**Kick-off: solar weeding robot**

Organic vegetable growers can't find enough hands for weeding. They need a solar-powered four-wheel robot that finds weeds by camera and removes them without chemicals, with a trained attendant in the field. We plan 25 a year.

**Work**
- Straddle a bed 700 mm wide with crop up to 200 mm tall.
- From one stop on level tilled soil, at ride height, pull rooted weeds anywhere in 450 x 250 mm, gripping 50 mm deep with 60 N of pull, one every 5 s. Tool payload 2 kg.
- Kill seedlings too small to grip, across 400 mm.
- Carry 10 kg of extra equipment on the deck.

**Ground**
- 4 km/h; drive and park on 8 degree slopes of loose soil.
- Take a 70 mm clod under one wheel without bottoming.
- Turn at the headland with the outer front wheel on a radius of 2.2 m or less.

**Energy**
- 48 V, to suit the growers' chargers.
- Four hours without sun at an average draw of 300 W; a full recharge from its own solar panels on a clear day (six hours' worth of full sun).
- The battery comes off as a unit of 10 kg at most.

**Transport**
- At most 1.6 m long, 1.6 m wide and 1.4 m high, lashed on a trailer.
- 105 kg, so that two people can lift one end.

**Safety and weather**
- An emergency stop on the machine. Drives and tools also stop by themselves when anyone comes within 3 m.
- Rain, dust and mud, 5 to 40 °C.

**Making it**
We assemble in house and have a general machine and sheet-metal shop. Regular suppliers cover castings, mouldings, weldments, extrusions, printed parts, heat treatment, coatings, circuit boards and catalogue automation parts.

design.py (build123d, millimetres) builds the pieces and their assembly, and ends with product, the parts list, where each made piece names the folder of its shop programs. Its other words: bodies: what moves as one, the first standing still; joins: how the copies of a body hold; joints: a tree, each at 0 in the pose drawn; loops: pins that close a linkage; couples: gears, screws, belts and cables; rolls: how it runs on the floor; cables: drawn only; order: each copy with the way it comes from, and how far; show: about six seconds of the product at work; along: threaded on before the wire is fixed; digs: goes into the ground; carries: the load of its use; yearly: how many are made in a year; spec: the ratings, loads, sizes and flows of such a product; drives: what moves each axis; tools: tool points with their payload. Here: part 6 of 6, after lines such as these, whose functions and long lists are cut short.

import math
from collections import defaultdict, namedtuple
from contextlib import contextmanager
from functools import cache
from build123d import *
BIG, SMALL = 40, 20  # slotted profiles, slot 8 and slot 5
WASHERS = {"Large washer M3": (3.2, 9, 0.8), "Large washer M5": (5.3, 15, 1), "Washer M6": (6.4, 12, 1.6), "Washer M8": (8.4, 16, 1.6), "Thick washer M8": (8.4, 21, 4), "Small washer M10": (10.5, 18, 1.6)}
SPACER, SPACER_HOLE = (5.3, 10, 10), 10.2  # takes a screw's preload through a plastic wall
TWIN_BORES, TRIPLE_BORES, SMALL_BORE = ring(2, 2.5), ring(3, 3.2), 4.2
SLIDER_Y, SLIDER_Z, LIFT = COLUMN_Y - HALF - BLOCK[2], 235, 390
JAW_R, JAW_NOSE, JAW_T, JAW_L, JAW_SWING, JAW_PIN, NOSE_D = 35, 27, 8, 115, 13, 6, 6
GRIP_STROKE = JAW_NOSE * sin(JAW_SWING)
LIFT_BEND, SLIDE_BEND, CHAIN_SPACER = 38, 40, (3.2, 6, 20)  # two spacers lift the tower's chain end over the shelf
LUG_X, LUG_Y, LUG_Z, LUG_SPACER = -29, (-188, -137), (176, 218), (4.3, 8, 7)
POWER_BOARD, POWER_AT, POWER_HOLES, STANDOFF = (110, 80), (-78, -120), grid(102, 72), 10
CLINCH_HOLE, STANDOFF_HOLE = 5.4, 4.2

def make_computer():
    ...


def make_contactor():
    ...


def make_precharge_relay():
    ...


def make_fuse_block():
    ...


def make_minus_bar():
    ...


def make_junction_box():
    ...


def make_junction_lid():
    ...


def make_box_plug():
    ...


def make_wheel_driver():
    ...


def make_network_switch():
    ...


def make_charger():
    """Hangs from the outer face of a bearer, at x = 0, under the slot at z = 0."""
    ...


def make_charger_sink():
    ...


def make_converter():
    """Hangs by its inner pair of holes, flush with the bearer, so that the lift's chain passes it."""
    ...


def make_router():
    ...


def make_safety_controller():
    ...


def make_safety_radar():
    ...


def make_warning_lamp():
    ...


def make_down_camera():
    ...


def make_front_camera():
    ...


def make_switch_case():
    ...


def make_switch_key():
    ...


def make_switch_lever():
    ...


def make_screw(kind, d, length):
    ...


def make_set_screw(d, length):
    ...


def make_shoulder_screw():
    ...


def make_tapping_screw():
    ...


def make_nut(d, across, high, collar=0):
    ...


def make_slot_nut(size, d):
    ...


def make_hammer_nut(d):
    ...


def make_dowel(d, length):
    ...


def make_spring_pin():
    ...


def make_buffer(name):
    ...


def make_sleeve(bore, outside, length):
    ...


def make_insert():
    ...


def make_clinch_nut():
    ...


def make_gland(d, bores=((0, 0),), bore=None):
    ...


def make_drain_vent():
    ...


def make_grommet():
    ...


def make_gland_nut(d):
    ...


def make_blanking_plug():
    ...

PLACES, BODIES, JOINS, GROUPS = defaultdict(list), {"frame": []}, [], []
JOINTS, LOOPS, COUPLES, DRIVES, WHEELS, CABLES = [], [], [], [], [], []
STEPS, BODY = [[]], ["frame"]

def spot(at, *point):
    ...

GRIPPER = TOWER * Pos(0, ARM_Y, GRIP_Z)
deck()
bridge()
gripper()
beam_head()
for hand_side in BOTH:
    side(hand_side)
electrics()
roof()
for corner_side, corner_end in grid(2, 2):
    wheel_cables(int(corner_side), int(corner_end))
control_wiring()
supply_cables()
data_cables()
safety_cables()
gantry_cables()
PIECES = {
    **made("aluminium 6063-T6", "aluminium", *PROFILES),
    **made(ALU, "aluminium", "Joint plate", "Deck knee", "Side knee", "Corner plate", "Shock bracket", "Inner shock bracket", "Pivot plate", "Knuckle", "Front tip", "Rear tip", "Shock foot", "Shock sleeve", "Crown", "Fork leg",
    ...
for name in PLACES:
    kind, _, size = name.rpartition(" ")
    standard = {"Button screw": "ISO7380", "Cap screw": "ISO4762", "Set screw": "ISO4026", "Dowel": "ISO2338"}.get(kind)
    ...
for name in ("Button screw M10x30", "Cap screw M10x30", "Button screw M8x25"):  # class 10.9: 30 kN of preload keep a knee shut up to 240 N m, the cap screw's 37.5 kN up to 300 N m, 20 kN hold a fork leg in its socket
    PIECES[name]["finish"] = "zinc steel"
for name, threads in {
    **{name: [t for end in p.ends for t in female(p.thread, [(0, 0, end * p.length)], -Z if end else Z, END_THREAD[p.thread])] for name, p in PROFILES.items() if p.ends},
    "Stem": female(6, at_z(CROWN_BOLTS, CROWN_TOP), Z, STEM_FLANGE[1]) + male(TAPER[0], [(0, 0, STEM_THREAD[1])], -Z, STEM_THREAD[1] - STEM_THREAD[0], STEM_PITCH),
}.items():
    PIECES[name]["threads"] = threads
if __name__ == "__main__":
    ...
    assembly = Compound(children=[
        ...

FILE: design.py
        *[at * make_safety_controller() for at in PLACES["Safety controller"]],  # Safety controller
        *[at * make_safety_radar() for at in PLACES["Safety radar"]],  # Safety radar
        *[at * make_warning_lamp() for at in PLACES["Warning lamp"]],  # Warning lamp
        *[at * make_computer() for at in PLACES["Computer"]],  # Computer
        *[at * make_contactor() for at in PLACES["Contactor"]],  # Contactor
        *[at * make_precharge_relay() for at in PLACES["Precharge relay"]],  # Precharge relay
        *[at * make_fuse_block() for at in PLACES["Fuse block"]],  # Fuse block
        *[at * make_minus_bar() for at in PLACES["Minus bar"]],  # Minus bar
        *[at * make_junction_box() for at in PLACES["Junction box"]],  # Junction box
        *[at * make_junction_lid() for at in PLACES["Junction lid"]],  # Junction lid
        *[at * make_box_plug() for at in PLACES["Box plug"]],  # Box plug
        *[at * make_wheel_driver() for at in PLACES["Wheel driver"]],  # Wheel driver
        *[at * make_network_switch() for at in PLACES["Network switch"]],  # Network switch
        *[at * make_charger() for at in PLACES["Charger"]],  # Charger
        *[at * make_charger_sink() for at in PLACES["Charger sink"]],  # Charger sink
        *[at * make_converter() for at in PLACES["Converter 24 V"]],  # Converter 24 V
        *[at * make_converter() for at in PLACES["Converter 12 V"]],  # Converter 12 V
        *[at * make_router() for at in PLACES["Router"]],  # Router
        *[at * make_down_camera() for at in PLACES["Down camera"]],  # Down camera
        *[at * make_front_camera() for at in PLACES["Front camera"]],  # Front camera
        *[at * make_switch_case() for at in PLACES["Key switch"]],  # Key switch
        *[at * make_switch_key() for at in PLACES["Key"]],  # Key
        *[at * make_switch_case() for at in PLACES["Isolator"]],  # Isolator
        *[at * make_switch_lever() for at in PLACES["Isolator lever"]],  # Isolator lever
        *[at * make_gland(16) for at in PLACES["Gland"]],  # Gland
        *[at * make_gland(12) for at in PLACES["Gland M12"]],  # Gland M12
        *[at * make_gland(20) for at in PLACES["Gland M20"]],  # Gland M20
        *[at * make_gland(20, tuple(TRIPLE_BORES), SMALL_BORE) for at in PLACES["Triple gland M20"]],  # Triple gland M20
        *[at * make_gland(16, tuple(TWIN_BORES), SMALL_BORE) for at in PLACES["Twin gland M16"]],  # Twin gland M16
        *[at * make_drain_vent() for at in PLACES["Drain vent"]],  # Drain vent
        *[at * make_grommet() for at in PLACES["Grommet"]],  # Grommet
        *[at * make_blanking_plug() for at in PLACES["Blanking plug"]],  # Blanking plug
        *[at * make_gland_nut(16) for at in PLACES["Gland nut"]],  # Gland nut
        *[at * make_gland_nut(12) for at in PLACES["Gland nut M12"]],  # Gland nut M12
        *[at * make_gland_nut(20) for at in PLACES["Gland nut M20"]],  # Gland nut M20
        *[at * make_buffer("Buffer 20x8") for at in PLACES["Buffer 20x8"]],  # Buffer 20x8
        *[at * make_buffer("Buffer 12x6") for at in PLACES["Buffer 12x6"]],  # Buffer 12x6
        *[at * make_spring_pin() for at in PLACES["Spring pin 6x30"]],  # Spring pin 6x30
        *[at * make_sleeve(*SPACER) for at in PLACES["Spacer 5x10"]],  # Spacer 5x10
        *[at * make_sleeve(*LUG_SPACER) for at in PLACES["Spacer 4x7"]],  # Spacer 4x7
        *[at * make_sleeve(*CHAIN_SPACER) for at in PLACES["Spacer 3x20"]],  # Spacer 3x20
        *[at * make_nut(8, 13, 6.8, 2.4) for at in PLACES["Lock nut M8"]],  # Lock nut M8
        *[at * make_nut(5, 8, 4.7, 1.5) for at in PLACES["Lock nut M5"]],  # Lock nut M5
        *[at * make_nut(3, 5.5, 2.4, 1.6) for at in PLACES["Lock nut M3"]],  # Lock nut M3
        *[at * make_shoulder_screw() for at in PLACES["Shoulder screw"]],  # Shoulder screw
        *[at * make_sleeve(*WASHERS["Large washer M3"]) for at in PLACES["Large washer M3"]],  # Large washer M3
        *[at * make_sleeve(*WASHERS["Large washer M5"]) for at in PLACES["Large washer M5"]],  # Large washer M5
        *[at * make_sleeve(*WASHERS["Washer M6"]) for at in PLACES["Washer M6"]],  # Washer M6
        *[at * make_sleeve(*WASHERS["Washer M8"]) for at in PLACES["Washer M8"]],  # Washer M8
        *[at * make_sleeve(*WASHERS["Thick washer M8"]) for at in PLACES["Thick washer M8"]],  # Thick washer M8
        *[at * make_sleeve(*WASHERS["Small washer M10"]) for at in PLACES["Small washer M10"]],  # Small washer M10
        *[at * make_insert() for at in PLACES["Insert M5"]],  # Insert M5
        *[at * make_clinch_nut() for at in PLACES["Clinch nut M4"]],  # Clinch nut M4
        *[at * make_sleeve(3, STANDOFF_HOLE, STANDOFF) for at in PLACES["Standoff M3x10"]],  # Standoff M3x10
        *[at * make_tapping_screw() for at in PLACES["Tapping screw M2.9x16"]],  # Tapping screw M2.9x16
        *[at * make_screw("button", 3, 6) for at in PLACES["Button screw M3x6"]],  # Button screw M3x6
        *[at * make_screw("button", 3, 8) for at in PLACES["Button screw M3x8"]],  # Button screw M3x8
        *[at * make_screw("button", 3, 12) for at in PLACES["Button screw M3x12"]],  # Button screw M3x12
        *[at * make_screw("button", 3, 20) for at in PLACES["Button screw M3x20"]],  # Button screw M3x20
        *[at * make_screw("cap", 3, 35) for at in PLACES["Cap screw M3x35"]],  # Cap screw M3x35
        *[at * make_screw("button", 4, 8) for at in PLACES["Button screw M4x8"]],  # Button screw M4x8
        *[at * make_screw("button", 4, 10) for at in PLACES["Button screw M4x10"]],  # Button screw M4x10
        *[at * make_screw("button", 4, 12) for at in PLACES["Button screw M4x12"]],  # Button screw M4x12
        *[at * make_screw("button", 4, 16) for at in PLACES["Button screw M4x16"]],  # Button screw M4x16
        *[at * make_screw("button", 4, 18) for at in PLACES["Button screw M4x18"]],  # Button screw M4x18
        *[at * make_screw("button", 4, 20) for at in PLACES["Button screw M4x20"]],  # Button screw M4x20
        *[at * make_screw("button", 5, 8) for at in PLACES["Button screw M5x8"]],  # Button screw M5x8
        *[at * make_screw("button", 5, 10) for at in PLACES["Button screw M5x10"]],  # Button screw M5x10
        *[at * make_screw("button", 5, 12) for at in PLACES["Button screw M5x12"]],  # Button screw M5x12
        *[at * make_screw("button", 5, 14) for at in PLACES["Button screw M5x14"]],  # Button screw M5x14
        *[at * make_screw("button", 5, 16) for at in PLACES["Button screw M5x16"]],  # Button screw M5x16
        *[at * make_screw("button", 5, 30) for at in PLACES["Button screw M5x30"]],  # Button screw M5x30
        *[at * make_screw("button", 5, 35) for at in PLACES["Button screw M5x35"]],  # Button screw M5x35
        *[at * make_screw("button", 5, 40) for at in PLACES["Button screw M5x40"]],  # Button screw M5x40
        *[at * make_screw("button", 6, 12) for at in PLACES["Button screw M6x12"]],  # Button screw M6x12
        *[at * make_screw("button", 6, 14) for at in PLACES["Button screw M6x14"]],  # Button screw M6x14
        *[at * make_screw("button", 6, 16) for at in PLACES["Button screw M6x16"]],  # Button screw M6x16
        *[at * make_screw("button", 6, 18) for at in PLACES["Button screw M6x18"]],  # Button screw M6x18
        *[at * make_screw("button", 8, 18) for at in PLACES["Button screw M8x18"]],  # Button screw M8x18
        *[at * make_screw("button", 8, 20) for at in PLACES["Button screw M8x20"]],  # Button screw M8x20
        *[at * make_screw("button", 8, 25) for at in PLACES["Button screw M8x25"]],  # Button screw M8x25
        *[at * make_screw("button", 8, 35) for at in PLACES["Button screw M8x35"]],  # Button screw M8x35
        *[at * make_screw("button", 8, 45) for at in PLACES["Button screw M8x45"]],  # Button screw M8x45
        *[at * make_screw("button", 8, 55) for at in PLACES["Button screw M8x55"]],  # Button screw M8x55
        *[at * make_screw("button", 10, 30) for at in PLACES["Button screw M10x30"]],  # Button screw M10x30
        *[at * make_screw("cap", 4, 12) for at in PLACES["Cap screw M4x12"]],  # Cap screw M4x12
        *[at * make_screw("cap", 4, 20) for at in PLACES["Cap screw M4x20"]],  # Cap screw M4x20
        *[at * make_screw("cap", 5, 20) for at in PLACES["Cap screw M5x20"]],  # Cap screw M5x20
        *[at * make_screw("cap", 5, 25) for at in PLACES["Cap screw M5x25"]],  # Cap screw M5x25
        *[at * make_screw("cap", 6, 18) for at in PLACES["Cap screw M6x18"]],  # Cap screw M6x18
        *[at * make_screw("cap", 6, 25) for at in PLACES["Cap screw M6x25"]],  # Cap screw M6x25
        *[at * make_screw("cap", 6, 30) for at in PLACES["Cap screw M6x30"]],  # Cap screw M6x30
        *[at * make_screw("cap", 6, 35) for at in PLACES["Cap screw M6x35"]],  # Cap screw M6x35
        *[at * make_screw("cap", 8, 85) for at in PLACES["Cap screw M8x85"]],  # Cap screw M8x85
        *[at * make_screw("cap", 10, 30) for at in PLACES["Cap screw M10x30"]],  # Cap screw M10x30
        *[at * make_dowel(6, 16) for at in PLACES["Dowel 6x16"]],  # Dowel 6x16
        *[at * make_dowel(10, 24) for at in PLACES["Dowel 10x24"]],  # Dowel 10x24
        *[at * make_set_screw(4, 6) for at in PLACES["Set screw M4x6"]],  # Set screw M4x6
        *[at * make_set_screw(5, 6) for at in PLACES["Set screw M5x6"]],  # Set screw M5x6
        *[at * make_slot_nut(SMALL, 5) for at in PLACES["Slot nut 20 M5"]],  # Slot nut 20 M5
        *[at * make_hammer_nut(4) for at in PLACES["Hammer nut 40 M4"]],  # Hammer nut 40 M4
        *[at * make_hammer_nut(6) for at in PLACES["Hammer nut 40 M6"]],  # Hammer nut 40 M6
        *[at * make_slot_nut(BIG, 5) for at in PLACES["Slot nut 40 M5"]],  # Slot nut 40 M5
        *[at * make_slot_nut(BIG, 6) for at in PLACES["Slot nut 40 M6"]],  # Slot nut 40 M6
        *[at * make_slot_nut(BIG, 8) for at in PLACES["Slot nut 40 M8"]],  # Slot nut 40 M8
    ])

product = {
    "name": "Solar weeding robot",
    "yearly": 25,
    "pieces": PIECES,
    "bodies": BODIES,
    "joins": JOINS,
    "joints": sorted(JOINTS, key=lambda j: list(BODIES).index(j["moves"])),
    "loops": LOOPS,
    "couples": COUPLES,
    "drives": DRIVES,
    "tools": [{"on": "Gripper base-1", "at": spot(GRIPPER, 0, 0, -JAW_L), "payload_kg": 2}],
    "rolls": {"along": [0, 1, 0], "wheels": WHEELS},
    # The tips reach 67 mm into level soil, with the cup 38 mm over it. Open to 52 mm they show it 104 mm2 (170 in the last 4 mm), so the lift's rating and its load's weight press them in with 1.2 MPa, its peak with 3 MPa.
    # They shut to 0.3 mm with 36 N each, 63 N at the actuator's peak, and hold a pull of 70 and 120 N.
    "digs": [f"Jaw tip-{k}" for k in (1, 2, 3)],
    "carries": [{"on": ["Side rail-1", "Side rail-2"], "newtons": 100}],
    "cables": CABLES,
    "order": GROUPS + STEPS[0],
    "show": [
        {"move": {"roll": 500}, "seconds": 1.5},
        {"move": {"front left steering": 35, "front right steering": 25}, "seconds": 0.8},
        {"move": {"front left steering": 0, "front right steering": 0, "bridge": 120, "tower": 260}, "seconds": 1},
        {"move": {"lift": -LIFT}, "seconds": 0.9},
        {"move": {"grip": GRIP_STROKE}, "seconds": 0.3},
        {"move": {"lift": 0, "beam slide": -200, "beam tilt": -15}, "seconds": 0.9},
        {"move": {"beam slide": 0, "beam tilt": 0, "bridge": 0, "tower": 0, "grip": 0}, "seconds": 1},
    ],
    "spec": {"grams": 105000, "size": [1395, 1384, 1265], "volts": 48},
}
